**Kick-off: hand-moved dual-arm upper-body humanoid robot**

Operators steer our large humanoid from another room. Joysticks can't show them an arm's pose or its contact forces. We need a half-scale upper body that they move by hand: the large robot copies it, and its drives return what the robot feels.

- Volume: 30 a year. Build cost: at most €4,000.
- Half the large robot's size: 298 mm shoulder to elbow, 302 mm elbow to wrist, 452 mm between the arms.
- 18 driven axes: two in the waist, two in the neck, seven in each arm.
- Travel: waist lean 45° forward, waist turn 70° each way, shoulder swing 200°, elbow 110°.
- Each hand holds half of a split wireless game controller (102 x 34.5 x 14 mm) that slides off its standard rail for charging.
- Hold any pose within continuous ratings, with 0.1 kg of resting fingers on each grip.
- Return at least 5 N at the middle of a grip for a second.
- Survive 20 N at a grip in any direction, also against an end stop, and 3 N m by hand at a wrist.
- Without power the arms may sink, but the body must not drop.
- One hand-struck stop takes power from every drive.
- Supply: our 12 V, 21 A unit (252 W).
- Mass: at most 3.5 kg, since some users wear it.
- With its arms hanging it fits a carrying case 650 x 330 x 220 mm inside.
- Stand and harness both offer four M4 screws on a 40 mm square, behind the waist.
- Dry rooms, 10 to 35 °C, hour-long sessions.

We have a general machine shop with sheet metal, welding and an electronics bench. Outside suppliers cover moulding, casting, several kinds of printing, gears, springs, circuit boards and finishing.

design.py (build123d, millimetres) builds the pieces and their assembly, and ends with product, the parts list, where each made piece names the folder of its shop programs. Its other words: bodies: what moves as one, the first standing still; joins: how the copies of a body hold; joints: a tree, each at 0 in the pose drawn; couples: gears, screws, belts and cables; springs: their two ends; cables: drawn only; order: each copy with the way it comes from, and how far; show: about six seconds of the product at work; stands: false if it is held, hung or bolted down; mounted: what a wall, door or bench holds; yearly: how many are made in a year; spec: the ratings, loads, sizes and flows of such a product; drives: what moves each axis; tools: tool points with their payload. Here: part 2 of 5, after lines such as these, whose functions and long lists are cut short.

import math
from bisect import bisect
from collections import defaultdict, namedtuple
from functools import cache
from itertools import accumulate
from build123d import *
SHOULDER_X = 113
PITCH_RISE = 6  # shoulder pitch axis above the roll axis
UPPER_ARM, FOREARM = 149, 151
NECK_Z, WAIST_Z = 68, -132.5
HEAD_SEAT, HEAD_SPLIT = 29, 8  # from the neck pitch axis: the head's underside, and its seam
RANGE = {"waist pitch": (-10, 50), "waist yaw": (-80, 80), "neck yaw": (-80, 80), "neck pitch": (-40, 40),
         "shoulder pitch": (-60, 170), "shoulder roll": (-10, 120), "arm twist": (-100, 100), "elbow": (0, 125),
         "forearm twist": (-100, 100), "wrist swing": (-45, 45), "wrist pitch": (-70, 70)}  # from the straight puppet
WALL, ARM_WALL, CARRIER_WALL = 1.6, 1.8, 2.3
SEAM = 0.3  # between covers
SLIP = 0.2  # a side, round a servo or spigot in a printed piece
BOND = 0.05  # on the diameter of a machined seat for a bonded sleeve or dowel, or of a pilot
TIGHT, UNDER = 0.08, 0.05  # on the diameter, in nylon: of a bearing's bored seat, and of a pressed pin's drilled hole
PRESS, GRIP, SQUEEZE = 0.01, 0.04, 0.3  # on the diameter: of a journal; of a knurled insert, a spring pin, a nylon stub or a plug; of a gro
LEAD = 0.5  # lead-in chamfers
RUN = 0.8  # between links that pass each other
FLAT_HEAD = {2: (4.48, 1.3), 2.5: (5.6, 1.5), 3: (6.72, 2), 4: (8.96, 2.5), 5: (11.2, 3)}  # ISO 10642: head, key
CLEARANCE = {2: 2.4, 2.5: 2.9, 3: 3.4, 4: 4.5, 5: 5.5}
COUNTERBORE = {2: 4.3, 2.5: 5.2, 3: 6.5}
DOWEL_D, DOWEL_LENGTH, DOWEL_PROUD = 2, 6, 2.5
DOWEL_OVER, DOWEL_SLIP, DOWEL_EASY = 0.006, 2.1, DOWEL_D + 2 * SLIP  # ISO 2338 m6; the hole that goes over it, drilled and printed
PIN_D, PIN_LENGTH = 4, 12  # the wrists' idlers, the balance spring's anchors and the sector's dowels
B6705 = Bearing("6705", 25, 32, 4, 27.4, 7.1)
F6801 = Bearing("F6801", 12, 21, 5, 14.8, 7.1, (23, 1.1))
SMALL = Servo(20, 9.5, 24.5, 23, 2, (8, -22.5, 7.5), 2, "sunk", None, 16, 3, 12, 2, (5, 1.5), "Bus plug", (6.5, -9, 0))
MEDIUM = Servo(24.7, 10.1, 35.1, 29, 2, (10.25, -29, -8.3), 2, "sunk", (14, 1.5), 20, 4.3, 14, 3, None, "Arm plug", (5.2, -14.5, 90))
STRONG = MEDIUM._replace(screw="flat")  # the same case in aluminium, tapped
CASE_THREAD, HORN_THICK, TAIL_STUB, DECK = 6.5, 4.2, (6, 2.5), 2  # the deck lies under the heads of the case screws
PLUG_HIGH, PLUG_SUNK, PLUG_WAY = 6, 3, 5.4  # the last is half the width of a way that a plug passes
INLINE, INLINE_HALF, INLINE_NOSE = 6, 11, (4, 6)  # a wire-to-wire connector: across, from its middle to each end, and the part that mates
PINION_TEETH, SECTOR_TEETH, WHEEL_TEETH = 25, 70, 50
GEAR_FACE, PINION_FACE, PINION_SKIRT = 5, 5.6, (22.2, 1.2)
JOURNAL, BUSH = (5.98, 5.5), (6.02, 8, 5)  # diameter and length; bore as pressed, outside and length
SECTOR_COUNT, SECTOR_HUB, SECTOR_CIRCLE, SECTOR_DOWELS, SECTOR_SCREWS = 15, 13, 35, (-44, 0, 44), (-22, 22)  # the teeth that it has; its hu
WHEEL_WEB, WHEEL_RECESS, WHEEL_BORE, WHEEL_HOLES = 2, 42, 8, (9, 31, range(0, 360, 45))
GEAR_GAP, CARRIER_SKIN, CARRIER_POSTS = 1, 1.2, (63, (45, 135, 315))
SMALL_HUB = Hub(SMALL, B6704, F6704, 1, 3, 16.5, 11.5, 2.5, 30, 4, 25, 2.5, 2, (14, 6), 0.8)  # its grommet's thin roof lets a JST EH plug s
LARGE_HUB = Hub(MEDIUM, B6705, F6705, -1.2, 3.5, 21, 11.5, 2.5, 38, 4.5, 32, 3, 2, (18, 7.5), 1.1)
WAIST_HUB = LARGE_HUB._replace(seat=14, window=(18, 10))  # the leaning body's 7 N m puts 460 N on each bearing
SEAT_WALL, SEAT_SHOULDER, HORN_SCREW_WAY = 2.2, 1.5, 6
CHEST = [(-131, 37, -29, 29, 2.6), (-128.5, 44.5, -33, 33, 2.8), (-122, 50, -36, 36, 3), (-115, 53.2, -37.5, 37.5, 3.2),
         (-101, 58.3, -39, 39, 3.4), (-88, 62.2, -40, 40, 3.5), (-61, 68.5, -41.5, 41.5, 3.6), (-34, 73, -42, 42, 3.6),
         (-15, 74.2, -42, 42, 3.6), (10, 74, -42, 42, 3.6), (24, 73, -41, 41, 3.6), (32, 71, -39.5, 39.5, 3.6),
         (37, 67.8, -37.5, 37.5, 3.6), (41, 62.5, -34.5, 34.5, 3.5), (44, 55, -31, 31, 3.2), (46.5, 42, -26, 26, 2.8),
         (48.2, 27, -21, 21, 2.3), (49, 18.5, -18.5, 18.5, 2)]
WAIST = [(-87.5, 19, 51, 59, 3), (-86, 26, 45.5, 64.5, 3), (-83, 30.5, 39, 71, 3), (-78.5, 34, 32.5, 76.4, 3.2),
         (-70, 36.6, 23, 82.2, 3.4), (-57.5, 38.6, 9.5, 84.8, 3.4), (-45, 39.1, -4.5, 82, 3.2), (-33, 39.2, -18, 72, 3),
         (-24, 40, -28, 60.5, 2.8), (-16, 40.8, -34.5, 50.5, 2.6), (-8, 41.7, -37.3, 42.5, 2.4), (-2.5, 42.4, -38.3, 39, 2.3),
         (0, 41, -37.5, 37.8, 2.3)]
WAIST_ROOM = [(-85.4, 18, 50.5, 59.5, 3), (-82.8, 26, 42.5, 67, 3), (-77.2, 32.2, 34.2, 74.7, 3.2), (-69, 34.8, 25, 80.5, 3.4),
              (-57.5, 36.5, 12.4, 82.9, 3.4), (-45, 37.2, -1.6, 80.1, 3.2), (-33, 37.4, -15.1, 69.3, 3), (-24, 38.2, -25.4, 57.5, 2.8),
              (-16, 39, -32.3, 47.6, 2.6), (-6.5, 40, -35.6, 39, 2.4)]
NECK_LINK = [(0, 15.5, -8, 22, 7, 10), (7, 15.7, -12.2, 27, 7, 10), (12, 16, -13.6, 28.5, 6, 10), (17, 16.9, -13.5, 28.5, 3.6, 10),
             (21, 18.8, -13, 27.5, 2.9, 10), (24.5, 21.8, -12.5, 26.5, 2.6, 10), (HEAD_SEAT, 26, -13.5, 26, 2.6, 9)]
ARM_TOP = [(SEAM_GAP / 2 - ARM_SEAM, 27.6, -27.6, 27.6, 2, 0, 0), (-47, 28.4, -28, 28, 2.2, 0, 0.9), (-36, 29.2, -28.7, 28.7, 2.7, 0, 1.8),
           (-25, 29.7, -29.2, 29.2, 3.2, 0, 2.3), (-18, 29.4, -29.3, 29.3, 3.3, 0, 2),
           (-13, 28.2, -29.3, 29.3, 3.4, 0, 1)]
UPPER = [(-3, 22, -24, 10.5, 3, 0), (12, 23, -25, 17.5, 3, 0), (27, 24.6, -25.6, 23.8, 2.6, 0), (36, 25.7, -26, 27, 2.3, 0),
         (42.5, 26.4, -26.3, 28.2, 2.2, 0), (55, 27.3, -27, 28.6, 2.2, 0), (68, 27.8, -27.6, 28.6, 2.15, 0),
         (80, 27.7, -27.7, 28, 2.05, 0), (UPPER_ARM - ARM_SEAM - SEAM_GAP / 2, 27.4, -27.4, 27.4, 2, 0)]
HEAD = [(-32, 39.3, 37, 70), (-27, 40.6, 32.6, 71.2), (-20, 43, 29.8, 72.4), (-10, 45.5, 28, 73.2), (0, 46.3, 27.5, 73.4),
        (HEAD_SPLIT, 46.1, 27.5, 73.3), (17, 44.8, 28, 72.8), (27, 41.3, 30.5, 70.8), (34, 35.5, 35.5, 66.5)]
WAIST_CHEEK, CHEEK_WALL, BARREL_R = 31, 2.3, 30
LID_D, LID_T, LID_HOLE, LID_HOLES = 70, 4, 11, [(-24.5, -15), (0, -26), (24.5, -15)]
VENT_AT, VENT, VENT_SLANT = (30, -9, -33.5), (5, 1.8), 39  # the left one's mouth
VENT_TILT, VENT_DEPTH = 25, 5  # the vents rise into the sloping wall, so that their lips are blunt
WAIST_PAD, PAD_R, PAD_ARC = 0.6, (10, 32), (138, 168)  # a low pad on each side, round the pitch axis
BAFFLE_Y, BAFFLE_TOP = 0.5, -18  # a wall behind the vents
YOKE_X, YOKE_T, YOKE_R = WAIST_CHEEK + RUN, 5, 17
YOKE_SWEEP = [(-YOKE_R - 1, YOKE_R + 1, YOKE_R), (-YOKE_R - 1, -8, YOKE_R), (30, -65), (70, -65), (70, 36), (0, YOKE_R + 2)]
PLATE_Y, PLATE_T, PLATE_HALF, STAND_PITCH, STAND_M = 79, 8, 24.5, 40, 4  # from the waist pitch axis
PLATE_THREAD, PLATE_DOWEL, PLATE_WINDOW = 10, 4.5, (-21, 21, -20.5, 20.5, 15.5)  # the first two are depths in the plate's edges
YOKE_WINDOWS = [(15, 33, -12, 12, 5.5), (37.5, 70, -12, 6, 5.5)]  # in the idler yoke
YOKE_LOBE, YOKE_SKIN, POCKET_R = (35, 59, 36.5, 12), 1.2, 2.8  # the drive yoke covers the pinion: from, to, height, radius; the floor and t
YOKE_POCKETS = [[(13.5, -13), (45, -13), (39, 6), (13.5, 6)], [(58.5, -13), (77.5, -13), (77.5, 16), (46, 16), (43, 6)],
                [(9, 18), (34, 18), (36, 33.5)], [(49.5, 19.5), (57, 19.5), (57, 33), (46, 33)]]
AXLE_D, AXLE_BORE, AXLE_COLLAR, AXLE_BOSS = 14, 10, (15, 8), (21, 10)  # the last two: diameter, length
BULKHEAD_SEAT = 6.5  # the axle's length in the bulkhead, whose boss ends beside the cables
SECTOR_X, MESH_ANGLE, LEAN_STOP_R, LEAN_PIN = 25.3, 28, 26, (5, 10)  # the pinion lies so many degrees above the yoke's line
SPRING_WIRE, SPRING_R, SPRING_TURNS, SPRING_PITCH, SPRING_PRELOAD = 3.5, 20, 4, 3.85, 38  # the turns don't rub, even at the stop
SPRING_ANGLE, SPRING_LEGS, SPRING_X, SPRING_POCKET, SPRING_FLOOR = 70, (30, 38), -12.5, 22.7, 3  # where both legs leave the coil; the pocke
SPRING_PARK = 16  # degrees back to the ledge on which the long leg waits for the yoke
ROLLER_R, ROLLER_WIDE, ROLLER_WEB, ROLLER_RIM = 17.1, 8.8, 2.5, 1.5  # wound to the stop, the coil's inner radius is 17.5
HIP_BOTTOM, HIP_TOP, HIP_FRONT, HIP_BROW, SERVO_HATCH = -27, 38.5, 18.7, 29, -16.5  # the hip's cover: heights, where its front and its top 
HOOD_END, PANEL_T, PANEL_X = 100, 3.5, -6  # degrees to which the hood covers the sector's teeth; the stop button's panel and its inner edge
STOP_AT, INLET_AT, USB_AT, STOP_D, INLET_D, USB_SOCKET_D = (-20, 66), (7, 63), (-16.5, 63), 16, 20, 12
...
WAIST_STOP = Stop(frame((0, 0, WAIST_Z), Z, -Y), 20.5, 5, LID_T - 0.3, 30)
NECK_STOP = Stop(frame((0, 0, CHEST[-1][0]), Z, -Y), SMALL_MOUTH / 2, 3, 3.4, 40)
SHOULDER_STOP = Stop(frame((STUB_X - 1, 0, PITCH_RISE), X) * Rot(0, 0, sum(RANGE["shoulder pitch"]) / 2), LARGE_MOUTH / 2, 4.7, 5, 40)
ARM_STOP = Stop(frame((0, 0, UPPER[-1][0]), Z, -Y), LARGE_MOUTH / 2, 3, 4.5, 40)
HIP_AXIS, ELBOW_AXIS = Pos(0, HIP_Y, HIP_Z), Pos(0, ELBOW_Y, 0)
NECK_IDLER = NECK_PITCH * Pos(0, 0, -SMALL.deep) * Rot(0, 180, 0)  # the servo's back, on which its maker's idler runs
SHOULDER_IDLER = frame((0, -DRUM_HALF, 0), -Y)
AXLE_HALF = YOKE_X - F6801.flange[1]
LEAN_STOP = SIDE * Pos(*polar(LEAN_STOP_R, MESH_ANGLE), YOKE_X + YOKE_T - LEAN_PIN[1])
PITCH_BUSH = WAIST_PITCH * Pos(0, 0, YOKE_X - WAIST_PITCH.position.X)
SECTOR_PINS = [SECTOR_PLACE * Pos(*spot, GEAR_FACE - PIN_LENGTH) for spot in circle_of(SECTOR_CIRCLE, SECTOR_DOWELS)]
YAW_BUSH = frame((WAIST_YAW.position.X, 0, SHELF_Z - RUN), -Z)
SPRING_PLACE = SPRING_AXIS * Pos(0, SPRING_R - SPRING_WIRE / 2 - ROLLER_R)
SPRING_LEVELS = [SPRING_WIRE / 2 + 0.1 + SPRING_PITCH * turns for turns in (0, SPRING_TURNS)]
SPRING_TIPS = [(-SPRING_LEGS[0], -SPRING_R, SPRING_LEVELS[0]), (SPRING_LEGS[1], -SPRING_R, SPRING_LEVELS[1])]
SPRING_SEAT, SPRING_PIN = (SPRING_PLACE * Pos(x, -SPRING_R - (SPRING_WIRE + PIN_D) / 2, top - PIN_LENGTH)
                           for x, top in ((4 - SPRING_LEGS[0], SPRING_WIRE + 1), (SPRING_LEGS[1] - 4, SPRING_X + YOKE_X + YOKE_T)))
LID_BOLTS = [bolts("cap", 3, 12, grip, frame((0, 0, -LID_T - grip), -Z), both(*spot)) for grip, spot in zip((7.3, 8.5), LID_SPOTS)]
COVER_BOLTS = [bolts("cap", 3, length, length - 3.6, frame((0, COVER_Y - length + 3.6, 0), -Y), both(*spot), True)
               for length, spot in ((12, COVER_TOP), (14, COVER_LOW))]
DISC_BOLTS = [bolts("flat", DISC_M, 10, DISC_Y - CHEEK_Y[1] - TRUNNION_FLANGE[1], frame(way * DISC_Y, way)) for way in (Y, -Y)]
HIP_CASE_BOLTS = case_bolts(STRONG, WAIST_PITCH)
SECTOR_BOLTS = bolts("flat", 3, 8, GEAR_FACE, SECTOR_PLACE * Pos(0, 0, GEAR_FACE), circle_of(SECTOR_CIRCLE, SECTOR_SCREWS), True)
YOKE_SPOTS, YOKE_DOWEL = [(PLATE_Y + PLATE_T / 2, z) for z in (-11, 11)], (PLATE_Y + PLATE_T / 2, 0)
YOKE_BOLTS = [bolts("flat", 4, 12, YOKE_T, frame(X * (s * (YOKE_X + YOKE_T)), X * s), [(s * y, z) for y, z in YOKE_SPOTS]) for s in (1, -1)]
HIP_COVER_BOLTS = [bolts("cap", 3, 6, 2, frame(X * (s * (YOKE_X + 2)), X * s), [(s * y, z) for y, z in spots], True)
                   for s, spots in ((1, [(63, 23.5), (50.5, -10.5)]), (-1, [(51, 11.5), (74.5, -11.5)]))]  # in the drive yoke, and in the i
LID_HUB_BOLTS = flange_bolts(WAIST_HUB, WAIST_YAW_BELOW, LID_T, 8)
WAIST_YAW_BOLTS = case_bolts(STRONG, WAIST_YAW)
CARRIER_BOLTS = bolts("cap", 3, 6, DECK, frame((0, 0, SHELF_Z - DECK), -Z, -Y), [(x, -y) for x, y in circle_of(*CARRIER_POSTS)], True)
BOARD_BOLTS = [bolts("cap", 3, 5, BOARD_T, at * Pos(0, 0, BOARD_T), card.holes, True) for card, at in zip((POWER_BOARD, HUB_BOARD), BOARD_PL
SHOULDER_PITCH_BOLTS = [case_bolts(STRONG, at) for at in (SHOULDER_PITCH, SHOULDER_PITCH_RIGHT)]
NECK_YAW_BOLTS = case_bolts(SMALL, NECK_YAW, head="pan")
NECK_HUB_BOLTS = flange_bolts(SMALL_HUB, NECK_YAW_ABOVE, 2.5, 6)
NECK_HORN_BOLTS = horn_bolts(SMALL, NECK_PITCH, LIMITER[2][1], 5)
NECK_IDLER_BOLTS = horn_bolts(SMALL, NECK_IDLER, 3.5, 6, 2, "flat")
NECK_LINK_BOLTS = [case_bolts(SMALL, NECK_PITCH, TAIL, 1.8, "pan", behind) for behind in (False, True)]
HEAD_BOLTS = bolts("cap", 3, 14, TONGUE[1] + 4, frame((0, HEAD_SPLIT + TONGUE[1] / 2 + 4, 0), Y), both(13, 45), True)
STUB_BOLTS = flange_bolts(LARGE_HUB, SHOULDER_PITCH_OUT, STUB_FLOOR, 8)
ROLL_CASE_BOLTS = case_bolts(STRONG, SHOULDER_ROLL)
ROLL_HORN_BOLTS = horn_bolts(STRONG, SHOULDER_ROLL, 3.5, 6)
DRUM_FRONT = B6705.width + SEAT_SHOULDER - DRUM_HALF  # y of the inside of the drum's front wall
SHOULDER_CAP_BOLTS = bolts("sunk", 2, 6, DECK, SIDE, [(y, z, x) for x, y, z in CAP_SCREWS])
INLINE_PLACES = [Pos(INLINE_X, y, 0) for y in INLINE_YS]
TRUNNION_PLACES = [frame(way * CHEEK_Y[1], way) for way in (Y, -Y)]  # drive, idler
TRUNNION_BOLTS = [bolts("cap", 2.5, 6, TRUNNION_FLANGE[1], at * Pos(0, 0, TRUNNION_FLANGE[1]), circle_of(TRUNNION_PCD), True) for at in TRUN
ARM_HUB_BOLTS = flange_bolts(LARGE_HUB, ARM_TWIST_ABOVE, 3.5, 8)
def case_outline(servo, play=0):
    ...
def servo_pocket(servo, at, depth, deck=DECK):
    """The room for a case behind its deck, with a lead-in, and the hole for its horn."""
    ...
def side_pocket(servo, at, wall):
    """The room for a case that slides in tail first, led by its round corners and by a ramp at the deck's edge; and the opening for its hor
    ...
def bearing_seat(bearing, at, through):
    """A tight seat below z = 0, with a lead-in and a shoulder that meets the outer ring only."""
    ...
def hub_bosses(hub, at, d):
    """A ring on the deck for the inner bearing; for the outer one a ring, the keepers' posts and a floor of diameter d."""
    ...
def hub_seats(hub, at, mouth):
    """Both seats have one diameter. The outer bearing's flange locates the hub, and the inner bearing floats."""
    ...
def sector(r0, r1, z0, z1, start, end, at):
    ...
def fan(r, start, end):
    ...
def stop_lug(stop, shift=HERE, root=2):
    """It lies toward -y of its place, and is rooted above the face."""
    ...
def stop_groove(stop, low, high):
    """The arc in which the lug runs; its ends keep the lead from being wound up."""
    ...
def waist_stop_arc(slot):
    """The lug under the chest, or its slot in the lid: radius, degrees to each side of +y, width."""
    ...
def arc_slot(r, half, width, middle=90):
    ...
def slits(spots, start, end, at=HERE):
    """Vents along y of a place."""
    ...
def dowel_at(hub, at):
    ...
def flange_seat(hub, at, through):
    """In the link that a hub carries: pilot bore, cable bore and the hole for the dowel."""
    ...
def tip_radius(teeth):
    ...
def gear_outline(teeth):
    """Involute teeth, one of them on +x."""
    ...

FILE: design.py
def sector_outline():
    """The blank: its flanks run from the last teeth to the hub."""
    tip, half = tip_radius(SECTOR_TEETH), (SECTOR_COUNT - 0.6) * 180 / SECTOR_TEETH
    touch = half + math.degrees(math.acos(SECTOR_HUB / tip))
    with BuildSketch() as sketch:
        with BuildLine():
            ThreePointArc(polar(tip, -half), (tip, 0), polar(tip, half))
            ThreePointArc(polar(SECTOR_HUB, touch), (-SECTOR_HUB, 0), polar(SECTOR_HUB, -touch))
            for side in (1, -1):
                Line(polar(tip, side * half), polar(SECTOR_HUB, side * touch))
        make_face()
    return sketch.face()


def lean_slot():
    """The drive yoke's pin ends the lean in it: radius, degrees to each side, width."""
    low, high = RANGE["waist pitch"]
    return LEAN_STOP_R, (high - low) / 2 + OVERRUN - 0.5, LEAN_PIN[0] + 0.5


def make_pitch_sector():
    """Centred by the axle; three dowels take its torque into the housing."""
    with BuildPart() as part:
        extrude(sector_outline(), GEAR_FACE)
        extrude(gear_outline(SECTOR_TEETH), GEAR_FACE, mode=COMMON)
        extrude(arc_slot(*lean_slot(), middle=0), GEAR_FACE, mode=CUT)
        add([bore(AXLE_D + 2 * PRESS, GEAR_FACE, 0, lead=0.3), *(hole.moved(SECTOR_PLACE.inverse()) for hole in passages(SECTOR_BOLTS))], mode=CUT)
        with Locations(*circle_of(SECTOR_CIRCLE, SECTOR_DOWELS)):
            Hole((PIN_D + BOND) / 2)
    return part.part


def wheel_profile():
    """The blank, radius and z; z = 0 lies on the yaw hub, whose skirt takes the boss as it would a horn."""
    tip, r = tip_radius(WHEEL_TEETH), STRONG.horn_d / 2
    return [(tip - 0.3, -WHEEL_BOSS - GEAR_FACE), (tip, 0.3 - WHEEL_BOSS - GEAR_FACE), (tip, -WHEEL_BOSS), (r, -WHEEL_BOSS), (r, -0.3), (r - 0.3, 0)]


def make_yaw_wheel():
    profile = wheel_profile()
    with BuildPart() as part:
        with BuildSketch(Plane.XZ):
            Polygon((WHEEL_BORE / 2, profile[0][1]), *profile, (WHEEL_BORE / 2, 0), align=None)
        revolve(axis=Axis.Z)
        extrude(gear_outline(WHEEL_TEETH), -20, mode=COMMON)
        add(bore(WHEEL_RECESS, -WHEEL_BOSS - WHEEL_WEB, profile[0][1], lead=0.3), mode=CUT)
        with Locations(*circle_of(*WHEEL_HOLES[1:])):
            Hole(WHEEL_HOLES[0] / 2)
        with Locations(*horn_spots(STRONG)):
            Hole(STRONG.horn_m / 2)
    return part.part


def make_yaw_carrier():
    """Carries the yaw servo, and shuts both gears in. It floats on its screws until the pinion's journal has found its bush."""
    face, axes = WAIST_YAW.position.Z, ((WHEEL_TEETH, HERE), (PINION_TEETH, Pos(WAIST_YAW.position.X, 0)))
    with BuildPart() as part:
        add([rod(2 * (tip_radius(teeth) + GEAR_GAP + CARRIER_SKIN), SHELF_Z, face - DECK + CARRIER_SKIN, at) for teeth, at in axes])
        add([prism(case_outline(STRONG, SLIP + WALL), DECK, -3, WAIST_YAW), *posts(CARRIER_BOLTS, 7.5, -DECK, SHELF_Z - face - CARRIER_SKIN)])
        add(posts(WAIST_YAW_BOLTS, FLAT_HEAD[STRONG.case_m][0] + 2 * CARRIER_SKIN, -CARRIER_SKIN, face - DECK - SHELF_Z))  # the wall goes round the screws' way in
        add([rod(2 * (tip_radius(teeth) + GEAR_GAP), SHELF_Z, face - DECK, at) for teeth, at in axes], mode=CUT)
        add(servo_pocket(STRONG, WAIST_YAW, 3) + passages(WAIST_YAW_BOLTS, 10) + nests(CARRIER_BOLTS), mode=CUT)
    return part.part


# ================================================================ Hip and waist

def plate_outline():
    return rectangle(-YOKE_X, YOKE_X, -PLATE_HALF, PLATE_HALF, 6)


def make_mounting_plate():
    """Four M4 holes on a 40 mm square take the stand or the harness"""
    with BuildPart() as part:
        extrude(plate_outline().moved(FRONT * Pos(0, 0, -PLATE_Y)), PLATE_T, dir=Y)
        with Locations(frame((0, PLATE_Y + PLATE_T, 0), Y)), Locations(*grid(STAND_PITCH, STAND_PITCH)):
            Hole(STAND_M / 2)
        add(prism(rectangle(*PLATE_WINDOW), 0, -FAR, FRONT), mode=CUT)
        add([hole for screws in YOKE_BOLTS for hole in tapped(screws, PLATE_THREAD)], mode=CUT)
        add([rod(DOWEL_D + BOND, s * YOKE_X, s * (YOKE_X - PLATE_DOWEL), SIDE * Pos(YOKE_DOWEL)) for s in (1, -1)], mode=CUT)
    return part.part


def yoke_outline(drive):
    """Across x: from the axis to the plate."""
    end, (start, stop, high, r) = PLATE_Y + PLATE_T, YOKE_LOBE
    lobe = [(stop, high, r), (start, high, r)] if drive else []
    with BuildSketch() as sketch:
        add(outline([(0, -YOKE_R), (end, -YOKE_R, 3), (end, YOKE_R, 3), *lobe, (0, YOKE_R)]))
        Circle(YOKE_R)
    return sketch.face()


def yoke_pocket(corners, r=POCKET_R):
    return outline([(*corner, r) for corner in corners])


def yoke_blank(drive):
    side, k = (1, 0) if drive else (-1, 1)
    with BuildPart() as part:
        extrude(yoke_outline(drive).moved(SIDE * Pos(0, 0, side * YOKE_X)), YOKE_T, dir=X * side)
        add([bore(F6801.outside - PRESS, side * FAR, side * YOKE_X, SIDE, 0.3), rod(DOWEL_SLIP, -FAR, FAR, SIDE * Pos(YOKE_DOWEL))], mode=CUT)
        add(passages(YOKE_BOLTS[k]) + passages(HIP_COVER_BOLTS[k], 5), mode=CUT)
    return part.part


def make_drive_yoke():
    """Holds the axle's bearing and the pinion's bush at their centre distance, and the stop pin between them"""
    with BuildPart() as part:
        add(yoke_blank(True))
        add([bore(BUSH[1], YOKE_T, 0, PITCH_BUSH, 0.3), rod(LEAN_PIN[0] + BOND, 0, FAR, LEAN_STOP)], mode=CUT)
        add([prism(yoke_pocket(corners), 0, YOKE_X + YOKE_T - YOKE_SKIN, SIDE) for corners in YOKE_POCKETS], mode=CUT)
    return part.part


def make_idler_yoke():
    """Holds the axle's other bearing and the balance spring's anchor pin"""
    with BuildPart() as part:
        add(yoke_blank(False))
        add([rod(PIN_D + BOND, 0, FAR, SPRING_PIN), *(prism(rectangle(*window), 0, -FAR, SIDE) for window in YOKE_WINDOWS)], mode=CUT)
    return part.part


def axle_profile():
    """Radius and z, from its middle; the collar lies between the housing and the sector."""
    journal, r, (collar, long), end = (F6801.bore + PRESS) / 2, AXLE_D / 2, AXLE_COLLAR, AXLE_HALF + F6801.width
    tip = [(r - 0.3, AXLE_HALF), (journal, AXLE_HALF), (journal, end - 0.3), (journal - 0.3, end)]
    return [*((radius, -z) for radius, z in reversed(tip)), (r, 0.3 - AXLE_HALF), (r, SECTOR_X - long), (collar / 2, SECTOR_X - long),
            (collar / 2, SECTOR_X), (r, SECTOR_X), (r, AXLE_HALF - 0.3), *tip]


def make_waist_axle():
    profile = axle_profile()
    with BuildPart() as part:
        with BuildSketch(Plane.XZ):
            Polygon((AXLE_BORE / 2, profile[0][1]), *profile, (AXLE_BORE / 2, profile[-1][1]), align=None)
        revolve(axis=Axis.Z)
    return part.part


def roller_profile():
    return [(ROLLER_R - LEAD, 0), (ROLLER_R, LEAD), (ROLLER_R, ROLLER_WIDE - 0.2), (ROLLER_R - 0.2, ROLLER_WIDE)]


def make_spring_roller():
    """A cup whose web lies under an end turn of the coil. One follows the waist and the other stays with the hip, so that the wire slides on neither"""
    with BuildPart() as part:
        with BuildSketch(Plane.XZ):
            Polygon((0, 0), *roller_profile(), (0, ROLLER_WIDE), align=None)
        revolve(axis=Axis.Z)
        add([bore(AXLE_D + 0.1, ROLLER_WIDE, 0, lead=0.3), rod(2 * (ROLLER_R - ROLLER_RIM), ROLLER_WEB, ROLLER_WIDE)], mode=CUT)
    return part.part


def make_balance_spring():
    """Leaning winds it tighter"""
    with BuildPart() as part:
        with BuildLine() as wire:
            Line(SPRING_TIPS[0], (0, -SPRING_R, SPRING_LEVELS[0]))
            add(Helix(SPRING_PITCH, SPRING_PITCH * SPRING_TURNS, SPRING_R, mode=Mode.PRIVATE).moved(Pos(0, 0, SPRING_LEVELS[0]) * Rot(0, 0, -90)))
            Line((0, -SPRING_R, SPRING_LEVELS[1]), SPRING_TIPS[1])
        with BuildSketch(Plane(SPRING_TIPS[0], z_dir=X)):
            Circle(SPRING_WIRE / 2)
        sweep(path=wire.line)
    return part.part


STOP_PLACE = frame((*STOP_AT, HIP_TOP), Z)
INLET_PLACE, USB_PLACE = (frame((*spot, HIP_BOTTOM), -Z) for spot in (INLET_AT, USB_AT))
HOOD_R = tip_radius(SECTOR_TEETH) + RUN


def make_hip_cover():
    """Holds the pitch servo, the stop button and both sockets, and hoods the gears. It is screwed to both yokes, high and low,
    and floats on those screws until the pinion's journal has found its bush"""
    back, deck, side, (wide, high) = PLATE_Y - SEAM, WAIST_PITCH.position.X, YOKE_X + WALL, CABLE_SLOT
    profile = outline([(HIP_FRONT, HIP_BOTTOM), (back, HIP_BOTTOM), (back, HIP_TOP, 3), (HIP_BROW, HIP_TOP, 6), (HIP_FRONT, 22)])
    hollow, boss, axis = grown(profile, -WALL), HIP_COVER_BOLTS[0].seats[0].position, WAIST_PITCH.position.Z
    with BuildPart() as room:
        add(prism(hollow, WALL - YOKE_X, YOKE_X, SIDE))
        add(prism(rectangle(WALL - YOKE_X, YOKE_X, HIP_BOTTOM + WALL, HIP_TOP, 3), 0, -FAR, FRONT), mode=COMMON)
        add([slab(deck, deck + DECK, 0, FAR, -FAR, FAR), slab(-FAR, PANEL_X, STOP_AT[1] - STOP_D, FAR, HIP_TOP - PANEL_T, FAR)], mode=CUT)
        add([prism(case_outline(STRONG, SLIP + WALL), 0, -3, WAIST_PITCH), slab(-wide / 2 - 2, wide / 2 + 2, CABLE_FORK - 1.5, CABLE_FORK + 1.5, -FAR, high / 2)], mode=CUT)
        add(posts(HIP_COVER_BOLTS[0], 8, -2, -12) + posts(HIP_COVER_BOLTS[1], 8, -2, -8.5), mode=CUT)
        add(slab(deck, deck + DECK + WALL, boss.Y - 4, boss.Y + 4, boss.Z - 11, FAR), mode=CUT)  # bridges the servo's rib
        add(slab(-wide / 2, wide / 2, CABLE_FORK - 2, CABLE_FORK + 2, -high / 2, high / 2))
    with BuildPart() as part:
        add(prism(profile, -YOKE_X, side, SIDE))
        add(prism(outline([(-YOKE_X, HIP_BOTTOM, 4.5), (side, HIP_BOTTOM, 4.5), (side, HIP_TOP + 1), (-YOKE_X, HIP_TOP + 1)]), 0, -FAR, FRONT), mode=COMMON)
        add([sector(YOKE_R, HOOD_R + WALL, SECTOR_X + RUN, side, MESH_ANGLE, HOOD_END, SIDE), slab(YOKE_X, side, 4, YOKE_LOBE[0], YOKE_R, HIP_TOP)])
        add([room.part, rod(2 * (BARREL_R + 1.5), -FAR, YOKE_X, SIDE), rod(2 * HOOD_R, deck + DECK, YOKE_X, SIDE)], mode=CUT)
        add(prism(grown(yoke_outline(True), SEAM), YOKE_X, FAR, SIDE), mode=CUT)
        add(prism(rectangle(0, SPRING_PIN.position.Y + 7, 0, HIP_TOP - 13, 2), WALL + 1 - YOKE_X, -FAR, SIDE), mode=CUT)  # for the spring's leg and pin
        add(prism(rectangle(SERVO_HATCH, deck, axis - STRONG.wide / 2 - SLIP, axis + STRONG.wide / 2 + SLIP), -FAR, 3 - back, FRONT), mode=CUT)  # the servo's way in, and its air's
        add(servo_pocket(STRONG, WAIST_PITCH, 3) + passages(HIP_CASE_BOLTS, 20) + nests(HIP_COVER_BOLTS[0]) + nests(HIP_COVER_BOLTS[1]), mode=CUT)
        add([bore(d + 0.3, -PANEL_T - 0.2, 0, at, 0.3) for d, at in ((STOP_D, STOP_PLACE), (INLET_D, INLET_PLACE), (USB_SOCKET_D, USB_PLACE))], mode=CUT)
        add(slits(HIP_VENTS[:4], HIP_TOP - 2, FAR) + slits(HIP_VENTS[4:], HIP_BOTTOM + 2, -FAR), mode=CUT)
    return part.part

def make_waist_housing():
    """A collar that runs back and down into the barrel of the pitch joint. The axle lies in its cheek and in a bulkhead, which is the floor of the spring's pocket."""
    swept, axis, spring, (low, high) = outline(YOKE_SWEEP), HIP_AXIS * SIDE, HIP_AXIS * SPRING_PLACE, RANGE["waist pitch"]
    leg, flank, (wide, tall) = SPRING_LEVELS[1] - SPRING_WIRE / 2 - 0.5, -SPRING_R - SPRING_WIRE / 2, CABLE_SLOT
    short_leg = outline([(0, flank - 1), (0, flank + SPRING_WIRE + 1), (-SPRING_LEGS[0] - 1, flank + SPRING_WIRE + 1, 1), (-SPRING_LEGS[0] - 1, flank - PIN_D - 0.5, 2), (8 - SPRING_LEGS[0], flank - PIN_D - 0.5)])
    long_leg = sector(SPRING_R, 45, leg, 40, 270 - SPRING_PARK, 385, spring) - slab(-FAR, FAR, flank, -FAR, 0, FAR, spring * Rot(0, 0, -SPRING_PARK))
    hood = HOOD_END - low + OVERRUN + 1
    rebates = [grown(sector_outline(), RUN).moved(Rot(0, 0, MESH_ANGLE - (low + high) / 2)), fan(HOOD_R + WALL + RUN, 0, hood)]
    columns = [post for screws in LID_BOLTS for post in posts(screws, 9.5, -20, 80)]
    pins, screws = [HIP_AXIS * at for at in SECTOR_PINS], SECTOR_BOLTS._replace(seats=[HIP_AXIS * at for at in SECTOR_BOLTS.seats])
    with BuildPart() as room:
        add(skin(WAIST_ROOM))
        add([prism(grown(swept, WALL), s * (WAIST_CHEEK - WALL), s * FAR, axis) for s in (1, -1)], mode=CUT)
        add([prism(grown(rebate, WALL), SECTOR_X - CHEEK_WALL, FAR, axis) for rebate in rebates], mode=CUT)
        add([rod(AXLE_BOSS[0], SECTOR_X - AXLE_BOSS[1], SECTOR_X, axis), prism(arc_slot(SECTOR_CIRCLE / 2, SECTOR_DOWELS[-1], 9, 0), 0, -8.5, HIP_AXIS * SECTOR_PLACE)], mode=CUT)
        add([rod(2 * (BARREL_R + 2), SPRING_X, SPRING_X + SPRING_FLOOR, axis), rod(AXLE_BOSS[0], SPRING_X, SPRING_X + BULKHEAD_SEAT, axis)], mode=CUT)
        add([rod(2 * (SPRING_POCKET + WALL), 0, FAR, spring), sector(SPRING_R, BARREL_R + 2, leg - WALL, FAR, 270 - SPRING_PARK - 5, 390, spring)], mode=CUT)
        add([prism(grown(short_leg, WALL), -SPRING_FLOOR, FAR, spring), rod(PIN_D + 6, -1.5, PIN_LENGTH, HIP_AXIS * SPRING_SEAT)], mode=CUT)
        add([*columns, slab(-FAR, FAR, BAFFLE_Y, BAFFLE_Y + WALL, BAFFLE_TOP, -FAR)], mode=CUT)
    with BuildPart() as part:
        add([skin(WAIST), skin(WAIST, -WAIST_PAD) & sector(*PAD_R, -FAR, FAR, *PAD_ARC, axis)])
        add(room.part, mode=CUT)
        add([bore(LID_D + 2 * SLIP, -LID_T, 0), rod(LID_D - 5, -LID_T + 1, -12).cut(*columns)], mode=CUT)
        add([*(prism(swept, s * WAIST_CHEEK, s * FAR, axis) for s in (1, -1)), *(prism(rebate, SECTOR_X, FAR, axis) for rebate in rebates)], mode=CUT)
        add([rod(2 * SPRING_POCKET, 0, 40, spring), prism(short_leg, 0, 40, spring), long_leg, bore(PIN_D - UNDER, 0, PIN_LENGTH - SPRING_WIRE - 1, HIP_AXIS * SPRING_SEAT, 0.3)], mode=CUT)
        add([bore(AXLE_COLLAR[0] - UNDER, SECTOR_X - AXLE_COLLAR[1], SECTOR_X, axis, 0.3), bore(AXLE_D - UNDER, -FAR, SPRING_X + BULKHEAD_SEAT, axis), rod(AXLE_D + 0.1, 0, SECTOR_X, axis)], mode=CUT)
        add([*(bore(PIN_D - UNDER, 0, PIN_LENGTH - GEAR_FACE, at, 0.3) for at in pins), *nests(screws)], mode=CUT)
        add(sector(BARREL_R - 6, BARREL_R + 3, -wide / 2, wide / 2, -high - OVERRUN - tall, OVERRUN - low + tall, axis), mode=CUT)  # the cables stand still in it
        add(passages(LID_BOLTS[0], 80) + passages(LID_BOLTS[1], 80), mode=CUT)
        for s in (1, -1):
            with BuildSketch(Plane(Pos(s * VENT_AT[0], *VENT_AT[1:]) * FRONT * Rot(0, 0, s * VENT_SLANT) * Rot(VENT_TILT, 0, 0))):
                Ellipse(*VENT)
            extrude(amount=VENT_DEPTH, both=True, mode=CUT)
    return part.part


def make_waist_lid():
    """Joins the waist housing to the yaw hub, and stops the chest's lug in its slot"""
    with BuildPart() as part:
        add(peg(LID_D, 0, -LID_T))
        add([bore(WAIST_HUB.outer.bore, -LID_T, 0, lead=0.3), rod(DOWEL_SLIP, -FAR, FAR, dowel_at(WAIST_HUB, WAIST_YAW_BELOW))], mode=CUT)
        add([*passages(LID_HUB_BOLTS), *tapped(LID_BOLTS[0], LID_T), *tapped(LID_BOLTS[1], LID_T)], mode=CUT)
        extrude(arc_slot(*waist_stop_arc(True)), LID_T, dir=-Z, mode=CUT)
        with Locations(*LID_HOLES):
            Hole(LID_HOLE / 2)
    return part.part


# ================================================================ Chest

@cache
def chest_skin():
    return skin(CHEST)


@cache
def chest_room():
    return skin(CHEST, WALL, WALL, WALL)


@cache
def cover_zone(by):
    """All that lies ahead of the cover's seat, inside its outline."""
    return prism(grown(outline(symmetric(COVER)), by), -COVER_Y, FAR, FRONT)


def servo_cage(hub, servo, at, r, door):
    """A deck with a fence for the case, and a wall that ties it to the skin."""
    roof = hub.servo.horn_h + hub.seat + hub.outer.width - DECK
    with BuildPart() as cage:
        add(rod(2 * (r + WALL), 0, 45, at))
        add([rod(2 * r, DECK, roof, at), sector(r - 1, r + 5, DECK, roof, door - CAGE_DOOR / 2, door + CAGE_DOOR / 2, at)], mode=CUT)
        add([prism(case_outline(hub.servo, SLIP + WALL), -3, DECK, servo), *hub_bosses(hub, at, 2 * r - 1)])
    return cage.part


def make_chest_shell():
    """Each servo's deck and both seats of its hub are one piece, and the seats are bored from the deck's holes, so that all share one axis."""
    shoulders = [SHOULDER_HUB, Rot(0, 0, 180) * SHOULDER_HUB]
    hubs = [*((LARGE_HUB, at, LARGE_MOUTH) for at in shoulders), (SMALL_HUB, NECK_YAW, SMALL_MOUTH), (WAIST_HUB, WAIST_YAW_HUB, WAIST_MOUTH)]
    back, ahead = RANGE["shoulder pitch"]
    stubs = [SHOULDER_STOP, SHOULDER_STOP._replace(at=Rot(0, 0, 180) * SHOULDER_STOP.at * Rot(0, 0, -back - ahead))]
    ears = [ear for screws in COVER_BOLTS for ear in posts(screws, 10, -screws.grip, -screws.grip - 6.5)]
    door, deck, board = 90 - (back + ahead) / 2, SHOULDER_PITCH.position.X, POWER_BOARD.at[1]
    with BuildPart() as shelf:  # holds the yaw hub's inner bearing and the pinion's bush
        add([slab(-FAR, FAR, -FAR, FAR, SHELF_Z - DECK, SHELF_Z), rod(BUSH[1] + 5, 0, BUSH[2], YAW_BUSH)])
        add([prism(rectangle(*window), -FAR, 0) for window in SHELF_WINDOWS], mode=CUT)
    with BuildPart() as room:
        add(chest_room())
        add(cover_zone(WALL + 0.2).moved(Pos(0, WALL, 0)), mode=CUT)
        add([servo_cage(LARGE_HUB, SHOULDER_PITCH, shoulders[0], SHOULDER_CAGE, door), servo_cage(LARGE_HUB, SHOULDER_PITCH_RIGHT, shoulders[1], SHOULDER_CAGE, -door)], mode=CUT)
        add(servo_cage(SMALL_HUB, NECK_YAW, NECK_YAW, NECK_CAGE, 180), mode=CUT)
        add(hub_bosses(WAIST_HUB, WAIST_YAW_HUB, WAIST_MOUTH + 2 * SEAT_WALL), mode=CUT)
        add([rod(2 * (STUB_R + RUN + WALL), -stop.high - 2, FAR, stop.at) for stop in stubs], mode=CUT)
        add(rod(2 * (WAIST_STOP.r + WAIST_STOP.thick + WALL), 0, 4.5, WAIST_STOP.at), mode=CUT)
        add([shelf.part, *posts(BOARD_BOLTS[1], BOARD_POST, -BOARD_T, -20), *posts(BOARD_BOLTS[0], BOARD_POST, -BOARD_T, -BOARD_T - BOARD_POST)], mode=CUT)
        for x, _, z in (seat.position for seat in BOARD_BOLTS[0].seats):  # the power board's ears stand on the shoulders' decks, clear of the servos' way in
            add(slab(x, math.copysign(deck + DECK, x), board, board + BOARD_POST, z - BOARD_POST / 2, z + BOARD_POST / 2 + (z < 0)), mode=CUT)
    with BuildPart() as part:
        add(chest_skin())
        add(room.part, mode=CUT)
        add([cover_zone(SEAM / 2), cover_zone(-COVER_LEDGE).moved(Pos(0, WALL + 1, 0)), prism(rectangle(*COVER_NOTCH), SHELF_Z, COVER_LOW[1])], mode=CUT)
        add([*ears, prism(arc_slot(*waist_stop_arc(False)), WAIST_Z - WAIST_STOP.high, WAIST_Z + 3)])
        add([rod(2 * (STUB_R + RUN), 0, FAR, stop.at) for stop in stubs] + [cut for hub in hubs for cut in hub_seats(*hub)], mode=CUT)
        add([stop_groove(stubs[0], -ahead, -back), stop_groove(stubs[1], back, ahead), stop_groove(NECK_STOP, *RANGE["neck yaw"])], mode=CUT)
        for servo, at in ((STRONG, SHOULDER_PITCH), (STRONG, SHOULDER_PITCH_RIGHT), (SMALL, NECK_YAW)):
            add(servo_pocket(servo, at, 3), mode=CUT)
        add([bore(STRONG.horn_d + 0.8, 5, 0, WAIST_YAW_HUB, 0.3), bore(BUSH[0] + 1, 1, -RUN, YAW_BUSH, 0.3), bore(BUSH[1] - UNDER, 0, BUSH[2], YAW_BUSH, 0.3), rod(BUSH[1] + 0.6, BUSH[2], 40, YAW_BUSH)], mode=CUT)
        add([hole for screws in (*SHOULDER_PITCH_BOLTS, CARRIER_BOLTS, NECK_YAW_BOLTS) for hole in passages(screws, 32)] + slits(CHEST_VENTS, -34, -FAR, FRONT), mode=CUT)
        add([hole for screws in (*COVER_BOLTS, *BOARD_BOLTS) for hole in nests(screws)], mode=CUT)
    return part.part


def make_chest_cover():
    with BuildPart() as room:
        add(chest_room())
        add(cover_zone(-WALL - 0.2).moved(Pos(0, 1, 0)), mode=COMMON)
        add([post for screws in COVER_BOLTS for post in posts(screws, 9.5, 20, -20)], mode=CUT)
    with BuildPart() as part:
        add(chest_skin())
        add(cover_zone(-SEAM), mode=COMMON)
        add(room.part, mode=CUT)
        add([hole for screws in COVER_BOLTS for hole in passages(screws, 15)], mode=CUT)
    return part.part


def bare_board(card):
    with BuildPart() as part:
        with BuildSketch():
            RectangleRounded(*card.size, BOARD_CORNER)
            with Locations(*card.holes):
                Circle(BOARD_HOLE / 2, mode=CUT)
        extrude(amount=BOARD_T)
    return part.part


def make_power_board():
    with BuildPart() as part:
        add(bare_board(POWER_BOARD))
        with Locations(Pos(POWER_PLUGS["inlet"]) * Pos(0, -INLET_PEG[1])):
            Hole(INLET_PEG[0] / 2)
    return part.part


def make_hub_board():
    return bare_board(HUB_BOARD)


# ================================================================ Neck and head

def make_neck_post():
    """Collar, post and barrel; the pitch servo swings in the barrel, which is open behind."""
    front, floor = NECK_OPENING
    opening = outline([(front, 0), (front, FAR), (FAR, FAR), (FAR, floor), (0, floor)])
    with BuildPart() as part:
        add(turned([(0, -NECK_HALF), (NECK_R - 0.5, 0.6 - NECK_HALF, 1.2), (NECK_R, -POST_HALF), (NECK_R, POST_HALF), (NECK_R - 0.5, NECK_HALF - 0.6, 1.2), (0, NECK_HALF)], SIDE))
        add(turned([(0, COLLAR_Z[0]), (COLLAR_R, COLLAR_Z[0]), (COLLAR_R - 0.5, COLLAR_Z[1], 2.5), (0, COLLAR_Z[1])]))
        add(stop_lug(NECK_STOP, Pos(0, 0, -NECK_Z), 5))
        add(prism(outline([(-15.7, -3), (-13.2, -13), (12, -13), (12, -3)]), -POST_HALF + 0.1, POST_HALF - 0.1, SIDE))
        add([rod(2 * (NECK_R - ARM_WALL), -NECK_INSIDE, NECK_INSIDE, SIDE), prism(opening, -NECK_INSIDE, NECK_INSIDE, SIDE)], mode=CUT)
        channel = rectangle(-SMALL.horn_d / 2 - SLIP, SMALL.horn_d / 2 + SLIP, -30, SMALL.horn_d / 2 + SLIP, SMALL.horn_d / 2)
        add([prism(channel, 0, SMALL.horn_h, at) for at in (NECK_PITCH, NECK_IDLER)], mode=CUT)
        add(flange_seat(SMALL_HUB, NECK_YAW_ABOVE, 12) + passages(NECK_HUB_BOLTS, 12) + limiter_holes(NECK_HORN_BOLTS, 5) + passages(NECK_IDLER_BOLTS, 5), mode=CUT)
    return part.part


def make_neck_link():
    """Sits on the pitch servo's tail, and flares up into the head."""
    mouth, back = NECK_R + RUN, -SMALL.deep - SLIP
    lead_in = turned([(0, LEAD), (mouth, LEAD), (mouth + 1, 0), (mouth + 1, back), (mouth, back - LEAD), (0, back - LEAD)], NECK_PITCH) & prism(case_outline(SMALL, SLIP), 5, -FAR, NECK_PITCH)
    with BuildPart() as part:
        add(skin(NECK_LINK))
        add([rod(2 * (NECK_R + RUN), -FAR, FAR, SIDE), slab(-SMALL.wide / 2 - 1.4, -60, -60, 60, -60, 60, NECK_PITCH)], mode=CUT)
        add([prism(case_outline(SMALL, SLIP), 0, -SMALL.deep - SLIP, NECK_PITCH), lead_in, *(prism(rectangle(*pocket), NECK_R + RUN + WALL, FAR) for pocket in LINK_POCKETS)], mode=CUT)
        add(prism(rectangle(-TONGUE[0] / 2, TONGUE[0] / 2, HEAD_SEAT - 1, HEAD_SEAT + TONGUE[2], 0.9), -HEAD_SPLIT - TONGUE[1] / 2, TONGUE[1] / 2 - HEAD_SPLIT, FRONT))
        add([hole for screws in NECK_LINK_BOLTS for hole in passages(screws, 12)] + posts(HEAD_BOLTS, CLEARANCE[3], 0, -20), mode=CUT)
        add(prism(rectangle(*TONGUE_WINDOW), -FAR, FAR, FRONT), mode=CUT)
    return part.part


def head_outline(y, half, bottom, top, wall=0):
    """Four arcs with round corners, like an old television screen."""
    half, bottom, top = half - wall, bottom + 1.4 * wall, top - wall
    low, high = (0.91 * half, bottom + 3), (0.905 * half, top - 4.2)
    with BuildSketch() as sketch:
        with BuildLine():
            ThreePointArc((-low[0], low[1]), (0, bottom), low)
            ThreePointArc(low, (half, (bottom + top) / 2), high)
            ThreePointArc(high, (0, top), (-high[0], high[1]))
            ThreePointArc((-high[0], high[1]), (-half, (bottom + top) / 2), (-low[0], low[1]))
        make_face()
        fillet(sketch.vertices(), 3.5)
    return sketch.face().moved(FRONT * Pos(0, 0, -y))


def arched(half, bottom, side, top):
    with BuildSketch() as sketch:
        with BuildLine():
            Polyline((-half, side), (-half, bottom), (half, bottom), (half, side))
            ThreePointArc((half, side), (0, top), (-half, side))
        make_face()
        fillet(sketch.vertices().filter_by(lambda v: v.Y > bottom + 1), 2)
    return sketch.face()


def behind(y):
    """All that lies behind a bowed face whose middle is at y."""
    return rod(2 * FACE_R, 0, FAR, Pos(0, y + FACE_R) * Rot(0, 0, 90))


def foremost(builder):
    return min((f for f in builder.faces() if f.area > 100), key=lambda f: f.center().Y)


def eyes(more=0):
    with BuildSketch() as sketch:
        with Locations(*both(EYE_X, EYE_Z)):
            Ellipse(EYE[0] + more, EYE[1] + more)
    return [prism(face, 0, 40, FRONT) for face in sketch.faces()]


@cache
def head_blank():
    """Face and back in one."""
    slope = prism(outline([(-40, 60), (CREST_Y[1] + 8, 60), (CREST_Y[1], CREST_Z[1] + 1, 14), (-40, CREST_Z[1] + 1)]), -FAR, FAR, SIDE)
    with BuildPart() as crest:
        add(prism(arched(CREST_HALF, CREST_ROOT, *CREST_Z), 40, -40, FRONT))
        add(slope, mode=COMMON)
        add(behind(CREST_Y[0]), mode=COMMON)
        fillet([e for e in foremost(crest).edges() if e.center().Z > CREST_ROOT + 1], 1.5)
        add(prism(arched(WINDOW_HALF, 60, *WINDOW_Z), 50, -CREST_Y[0] - WINDOW_DEPTH, FRONT), mode=CUT)
    with BuildPart() as room:
        loft([head_outline(*row, WALL) for row in (*HEAD[:-1], (HEAD[-1][0] - WALL, *HEAD[-1][1:]))])
        add(behind(FACE_Y + FACE_WALL), mode=COMMON)
        add(prism(arched(CREST_HALF - WALL, CREST_ROOT, CREST_Z[0] - WALL, CREST_Z[1] - WALL), -CREST_Y[0] - WINDOW_DEPTH - WALL, -40, FRONT) & slope.moved(Pos(0, -WALL - 0.1, -0.9)))
        add([*posts(HEAD_BOLTS, 9.5, 40, -7), *posts(HEAD_BOLTS, 7, -7, -60), *(eye - behind(FACE_Y + EYE_DEPTH + WALL) for eye in eyes(WALL))], mode=CUT)
    with BuildPart() as part:
        loft([head_outline(*row) for row in HEAD])
        add(behind(FACE_Y), mode=COMMON)
        fillet(foremost(part).edges() + part.faces().sort_by(Axis.Y)[-1].edges(), FACE_EDGE)
        add(crest.part)
        add(room.part, mode=CUT)
        add([slab(-30, 30, -16, 28, 0, HEAD_SEAT), slab(-TONGUE[0] / 2 - SLIP, TONGUE[0] / 2 + SLIP, HEAD_SPLIT - TONGUE[1] / 2, HEAD_SPLIT + TONGUE[1] / 2, 0, HEAD_SEAT + TONGUE[2] + 1)], mode=CUT)
    return part.part


def make_face_shell():
    seam, (thick, long) = next(row for row in HEAD if row[0] == HEAD_SPLIT), HEAD_LIP
    with BuildPart() as lips:  # at both sides they reach into the back
        extrude(head_outline(*seam, WALL + 0.4), long, dir=Y)
        extrude(head_outline(*seam, WALL + 0.4), long, dir=-Y)
        extrude(head_outline(*seam, WALL / 2).moved(Pos(0, -SEAM, 0)), long - SEAM, dir=-Y)
        extrude(head_outline(*seam, WALL + 0.4 + thick), long, both=True, mode=CUT)
        add(slab(-CREST_HALF, CREST_HALF, -FAR, FAR, 0, FAR), mode=CUT)
    with BuildPart() as part:
        add(head_blank())
        split(bisect_by=Plane.XZ.offset(SEAM / 2 - HEAD_SPLIT))
        add(lips.part)
        add([eye - behind(FACE_Y + EYE_DEPTH) for eye in eyes()], mode=CUT)
        nose = frame((0, FACE_Y, NOSE_Z), -Y)
        add(bore(2 * NOSE_R + 0.8, -0.6, 0.3, nose, 0.8), mode=CUT)
        add(turned([(0, -1), (NOSE_R, -1), (NOSE_R, NOSE_PROUD, NOSE_R - 0.2), (0, NOSE_PROUD)], nose))
        add(nests(HEAD_BOLTS), mode=CUT)
    return part.part


def make_head_back():
    """Clamps the neck link's tongue against the face"""
    with BuildPart() as part:
        add(head_blank())
        split(bisect_by=Plane.XZ.offset(-SEAM / 2 - HEAD_SPLIT), keep=Keep.BOTTOM)
        add(passages(HEAD_BOLTS, 30), mode=CUT)
    return part.part


# ================================================================ Shoulder

@cache
def shoulder_blank():
    """Housing and cap in one: a cone from the chest, and the drum of the roll joint with its shroud."""
    stub, base = frame((0, 0, PITCH_RISE), X), STUB_X - SHOULDER_X
    deck, front = SHOULDER_ROLL.position.Y, DRUM_FRONT
    tail = -MEDIUM.tail - SLIP
    with BuildPart() as shroud:
        add(turned([(0, -DRUM_HALF), (SHROUD_R, -DRUM_HALF, 5), (SHROUD_R, DRUM_HALF, 2), (0, DRUM_HALF)], FRONT * Pos(SHROUD_AT) * Rot(180, 0, 0)))
        add(prism(outline([(0, 0), polar(60, 270 - SHROUD_END), (60, -60), (60, 0)]), -FAR, FAR, FRONT), mode=CUT)
        add(rod(2 * SHROUD_R - 1.6, -GUARD_HALF, GUARD_HALF, FRONT * Pos(SHROUD_AT)))
    with BuildPart() as room:
        add(rod(2 * (DRUM_R - WALL), -deck, -front, FRONT))
        add(prism(rectangle(tail, 0, 0, ROLL_WAY, 2), 15, -15, FRONT))
        add(slab(tail, 0, 0, front, -MEDIUM.wide / 2, MEDIUM.wide / 2))
        add(turned([(0, base + STUB_FLOOR), (STUB_R - 3, base + STUB_FLOOR), (STUB_R - 7.5, base + 30), (0, base + 30)], stub) & slab(-FAR, FAR, front, 15, -FAR, FAR))
        add(rod(2 * (SHROUD_R - 2.6), WALL - GUARD_HALF, GUARD_HALF - WALL, FRONT * Pos(SHROUD_AT)))
        add(sector(B6705.outside / 2 + SEAT_WALL, DRUM_R - WALL, -front - 1, DRUM_HALF - 2.2, 0, 360, FRONT))
    with BuildPart() as part:
        add([*(peg(2 * DRUM_R, 0, s * DRUM_HALF, FRONT, 0.3) for s in (1, -1)), shroud.part, stop_lug(SHOULDER_STOP, Pos(-SHOULDER_X, 0, 0))])
        add(turned([(0, base), (STUB_R - LEAD, base), (STUB_R, base + LEAD), (STUB_R - 0.3, base + 4), (STUB_R - 5, base + 30), (0, base + 30)], stub))
        add([rod(2 * (DRUM_R + RUN), s * DRUM_HALF, s * FAR, FRONT) for s in (1, -1)], mode=CUT)
        add([sector(*ROLL_LUG[:2], s * (DRUM_HALF - 1), s * (DRUM_HALF + ROLL_LUG[2]), *ROLL_LUG_ANGLES, FRONT) for s in (1, -1)])
        add(room.part, mode=CUT)
        add(side_pocket(STRONG, SHOULDER_ROLL, ROLL_DECK) + [rod(TRUNNION_D + 1.4, DECK, ROLL_DECK + 1, SHOULDER_ROLL)], mode=CUT)
        add(bearing_seat(B6705, SHOULDER_IDLER, 2), mode=CUT)
    return part.part


def shoulder_cap_zone(play):
    return slab(play, FAR, FAR, DRUM_FRONT, play - MEDIUM.wide / 2 - SLIP, ROLL_WAY - play)


@cache
def make_shoulder_left():
    """The cap's lugs stand on the front wall and hang from the top, clear of the servo's way in."""
    (x0, y0, z0), (x1, y1, z1), (wide, long), drum = *CAP_SCREWS, CAP_LUG, rod(2 * DRUM_R - 1, -FAR, FAR, FRONT)
    with BuildPart() as part:
        add(shoulder_blank())
        add(shoulder_cap_zone(0), mode=CUT)
        add([lug & rod(2 * (DRUM_R - WALL - SLIP), -FAR, FAR, FRONT) for lug in posts(SHOULDER_CAP_BOLTS, wide, -DECK, -DECK - long)])
        add([slab(x0 - DECK - long, x0 - DECK - 1, y0, 2 - DRUM_HALF, z0 - wide / 2, z0 + wide / 2), slab(x1 - DECK - long - 2, x1 - DECK - 3.5, y1 - wide / 2, y1 + wide / 2, z1, ROLL_WAY + 3) & drum,
             slab(x1 - DECK - long - 2, x1 - DECK - 3.5, y1 - wide / 2, DRUM_HALF - 1, ROLL_WAY, DRUM_R) & drum])
        add(flange_seat(LARGE_HUB, SHOULDER_PITCH_OUT, 8) + passages(STUB_BOLTS, 6) + passages(ROLL_CASE_BOLTS, 8) + pilots(SHOULDER_CAP_BOLTS), mode=CUT)
        add(slab(STUB_X - SHOULDER_X + 1, -30, -PLUG_WAY, PLUG_WAY, PITCH_RISE, ROLL_WAY - 0.5), mode=CUT)  # the leads climb over the servo's tail
    return part.part


def inline_outline(less=0):
    half = (INLINE - less) / 2
    return rectangle(-half, half, -half, half, 1)

@cache
def make_shoulder_cap_left():
    """Closes the drum when the arm is on and plugged in."""
    with BuildPart() as inner:
        add([slab(INLINE_X - INLINE / 2 - CARRIER_SKIN, FAR, INLINE_YS[0] - INLINE / 2 - CARRIER_SKIN, INLINE_YS[-1] + INLINE / 2 + CARRIER_SKIN, -CAP_FIN, CAP_FIN), *posts(SHOULDER_CAP_BOLTS, CAP_BOSS, -DECK, 10)])
        add(rod(2 * DRUM_R - 1, -FAR, FAR, FRONT), mode=COMMON)
        add([prism(inline_outline(GRIP), -FAR, FAR, at) for at in INLINE_PLACES], mode=CUT)
        add([slab(INLINE / 2 + CARRIER_SKIN, FAR, -INLINE / 2, INLINE / 2, -FAR, FAR, at) for at in INLINE_PLACES], mode=CUT)
    with BuildPart() as part:
        add([shoulder_blank(), *inner.solids()])
        add(shoulder_cap_zone(SLIP), mode=COMMON)
        add(passages(SHOULDER_CAP_BOLTS, 8) + slits([(y, 0) for y in INLINE_YS], DRUM_R - 5, FAR, SIDE), mode=CUT)
    return part.part


def trunnion_profile(drive):
    """Radius and z, from the underside of the flange, which lies on the arm top's cheek."""
    r, (flange_d, flange_t) = (TRUNNION_D + (0 if drive else PRESS)) / 2, TRUNNION_FLANGE
    end = (SHOULDER_ROLL.position.Y + STRONG.horn_h - TRUNNION_SKIRT if drive else DRUM_HALF - B6705.width) - CHEEK_Y[1]
    return [(r - LEAD, end), (r, end + LEAD), (r, 0), (flange_d / 2, 0), (flange_d / 2, flange_t - 0.3), (flange_d / 2 - 0.3, flange_t)]


def trunnion_blank(drive):
    profile = trunnion_profile(drive)
    with BuildPart() as part:
        with BuildSketch(Plane.XZ):
            Polygon((DISC_M / 2, profile[0][1]), *profile, (DISC_M / 2, profile[-1][1]), align=None)
        revolve(axis=Axis.Z)
        with Locations(Pos(0, 0, TRUNNION_FLANGE[1])), Locations(*circle_of(TRUNNION_PCD)):
            Hole(CLEARANCE[2.5] / 2, TRUNNION_FLANGE[1])
    return part.part


def make_drive_trunnion():
    """From the roll servo's horn to the rear cheek"""
    end = trunnion_profile(True)[0][1]
    with BuildPart() as part:
        add(trunnion_blank(True))
        add(bore(STRONG.horn_d + BOND, end + TRUNNION_SKIRT, end, lead=0.3), mode=CUT)
        with Locations(Pos(0, 0, TRUNNION_FLANGE[1])), Locations(*horn_spots(STRONG)):
            CounterBoreHole(CLEARANCE[3] / 2, COUNTERBORE[3] / 2, TRUNNION_FLANGE[1] - end - TRUNNION_SKIRT - ROLL_HORN_BOLTS.grip)
    return part.part


def make_idler_trunnion():
    """Runs in the drum's front bearing; the arm's three leads pass through its slot, plugs first"""
    length, width, r = TRUNNION_SLOT
    with BuildPart() as part:
        add(trunnion_blank(False))
        with BuildSketch():
            with Locations((0, -r)):
                SlotOverall(length, width)
            with Locations(*circle_of(*TRUNNION_HOLES[1:])):
                Circle(TRUNNION_HOLES[0] / 2)
        extrude(amount=20, both=True, mode=CUT)
        add(slab(-TRUNNION_GROOVE[1] / 2, TRUNNION_GROOVE[1] / 2, -r, -30, TRUNNION_GROOVE[0], 10), mode=CUT)
    return part.part


def make_shoulder_disc():
    """z = 0 is the cheek's face."""
    high, flange_r, flange_t = DISC_Y - CHEEK_Y[1], TRUNNION_FLANGE[0] / 2 + SLIP, TRUNNION_FLANGE[1]
    with BuildPart() as part:
        with BuildSketch(Plane.XZ) as profile:
            with BuildLine():
                ThreePointArc((6.5, high), (18, high - 0.3), (DRUM_R, high - 1.1))
                Polyline((DRUM_R, high - 1.1), (DRUM_R, SEAM), (DRUM_R - WALL, SEAM), (DRUM_R - WALL, high - 2.5), (flange_r + WALL, high - 1.9),
                         (flange_r + WALL, 1.3), (flange_r + LEAD, 1.3), (flange_r, 1.3 + LEAD), (flange_r, high - 1.8), (5.5, high - 1.5),
                         (5.5, flange_t), (0, flange_t), (0, high), (6.5, high))
            make_face()
            fillet(profile.vertices().sort_by_distance((DRUM_R, high, 0))[0], 1.2)
        revolve(axis=Axis.Z)
        add(passages(DISC_BOLTS[0])[0].moved(TRUNNION_PLACES[0].inverse()), mode=CUT)
    return part.part


def scoop(by):
    """Clears the stub and the shroud on the arm top's inner side."""
    with BuildSketch() as sketch:
        with BuildLine():
            points = [(x + by, z - by / 2) for x, z in SCOOP]
            ThreePointArc(*points)
            Polyline(points[2], (-60, points[2][1]), (-60, 0), (points[0][0], 0), points[0])
        make_face()
    return prism(sketch.face(), -FAR, FAR, FRONT)


@cache
def make_arm_top_left():
    """A fork over the shoulder drum, which ends below in the floor for the twist hub. The drum's lugs run in rebates of the cheeks."""
    bottom, (low, high) = ARM_TOP[0][0], RANGE["shoulder roll"]
    rebate = ROLL_LUG_ANGLES[0] - high - OVERRUN, ROLL_LUG_ANGLES[1] - low + OVERRUN
    with BuildPart() as room:
        add(skin(ARM_TOP, ARM_WALL, 2.5, -1))
        add([scoop(WALL), *(slab(-FAR, FAR, s * (CHEEK_Y[0] + 0.5), s * FAR, -FAR, FAR) for s in (1, -1))], mode=CUT)
        add(rod(LARGE_HUB.flange_d + 2, bottom, bottom + ARM_HUB_BOLTS.grip), mode=CUT)
    with BuildPart() as part:
        add(skin(ARM_TOP))
        add([scoop(0), room.part], mode=CUT)
        add([peg(2 * DRUM_R - 0.4, s * CHEEK_Y[1], s * CHEEK_Y[0], FRONT, RUN) for s in (1, -1)])
        add(rod(2 * (DRUM_R + RUN), -CHEEK_Y[0], CHEEK_Y[0], FRONT), mode=CUT)
        add(rod(2 * SHROUD_R, -GUARD_HALF - RUN, GUARD_HALF + RUN, FRONT * Rot(0, 0, -low) * Pos(SHROUD_AT)), mode=CUT)
        add([sector(ROLL_LUG[0] - 0.5, DRUM_R + 1, 0, s * (DRUM_HALF + ROLL_LUG[2] + 0.4), *rebate, FRONT) for s in (1, -1)], mode=CUT)
        add([sector(LARGE_HUB.flange_d / 2 + 0.3, ARM_STOP.r + ARM_STOP.thick, bottom - 1, bottom + 1, 0, 360, HERE), stop_lug(ARM_STOP, Pos(0, 0, -UPPER_ARM))])  # dust lip and stop
        add([bore(TRUNNION_D + 2 * SLIP, -8, 0, at) for at in TRUNNION_PLACES], mode=CUT)
        add([sector(20.5, DRUM_R - 2.2, 2 + CHEEK_Y[0] - CHEEK_Y[1], 1, *arc, at) for at in TRUNNION_PLACES for arc in ((190, 240), (300, 350))], mode=CUT)  # pockets under the discs
        add(prism(outline(LEAD_WAY), -PLUG_WAY, PLUG_WAY, SIDE), mode=CUT)
        add(flange_seat(LARGE_HUB, ARM_TWIST_ABOVE, 6) + passages(ARM_HUB_BOLTS, 30) + nests(TRUNNION_BOLTS[0], 2) + nests(TRUNNION_BOLTS[1], 2), mode=CUT)
    return part.part


# ================================================================ Upper arm and elbow

def pod(inset):
    half = MEDIUM.wide / 2 + SLIP + ARM_WALL - inset
    with BuildPart() as part:
        extrude(grown(outline(POD), -inset).moved(SIDE) if inset else outline(POD).moved(SIDE), half, both=True)
        if not inset:
            fillet(part.edges().filter_by(Axis.X, reverse=True).filter_by(lambda e: e.center().Y > 1 and e.center().Z > POD[-1][1] + 1), 2.5)
    return part.part


@cache
def upper_skin():
    return skin(UPPER) + pod(0)


@cache
def upper_room():
    return skin(UPPER, WALL, 0, ARM_WALL) + pod(ARM_WALL)


def ears(x, top):
    """The four corners in which the sleeve reaches down over the drum's neck."""
    return [slab(s * x, s * FAR, t * EAR_Y, t * FAR, EAR_Z, top) for s in (1, -1) for t in (1, -1)]


def twist_deck(hub, at):
    """A floor across a sleeve for a servo, with a fence round its case and a window for the leads at each side."""
    edge = hub.outer.outside / 2 + SEAT_WALL
    with BuildPart() as deck:
        add([slab(-40, 40, -40, 40, 0, DECK, at), prism(case_outline(hub.servo, 2), 1, -3, at)])
        add([prism(rectangle(s * edge, s * (edge + 6.4), -9, 9, 3), -5, 5, at) for s in (1, -1)], mode=CUT)
    return deck.part
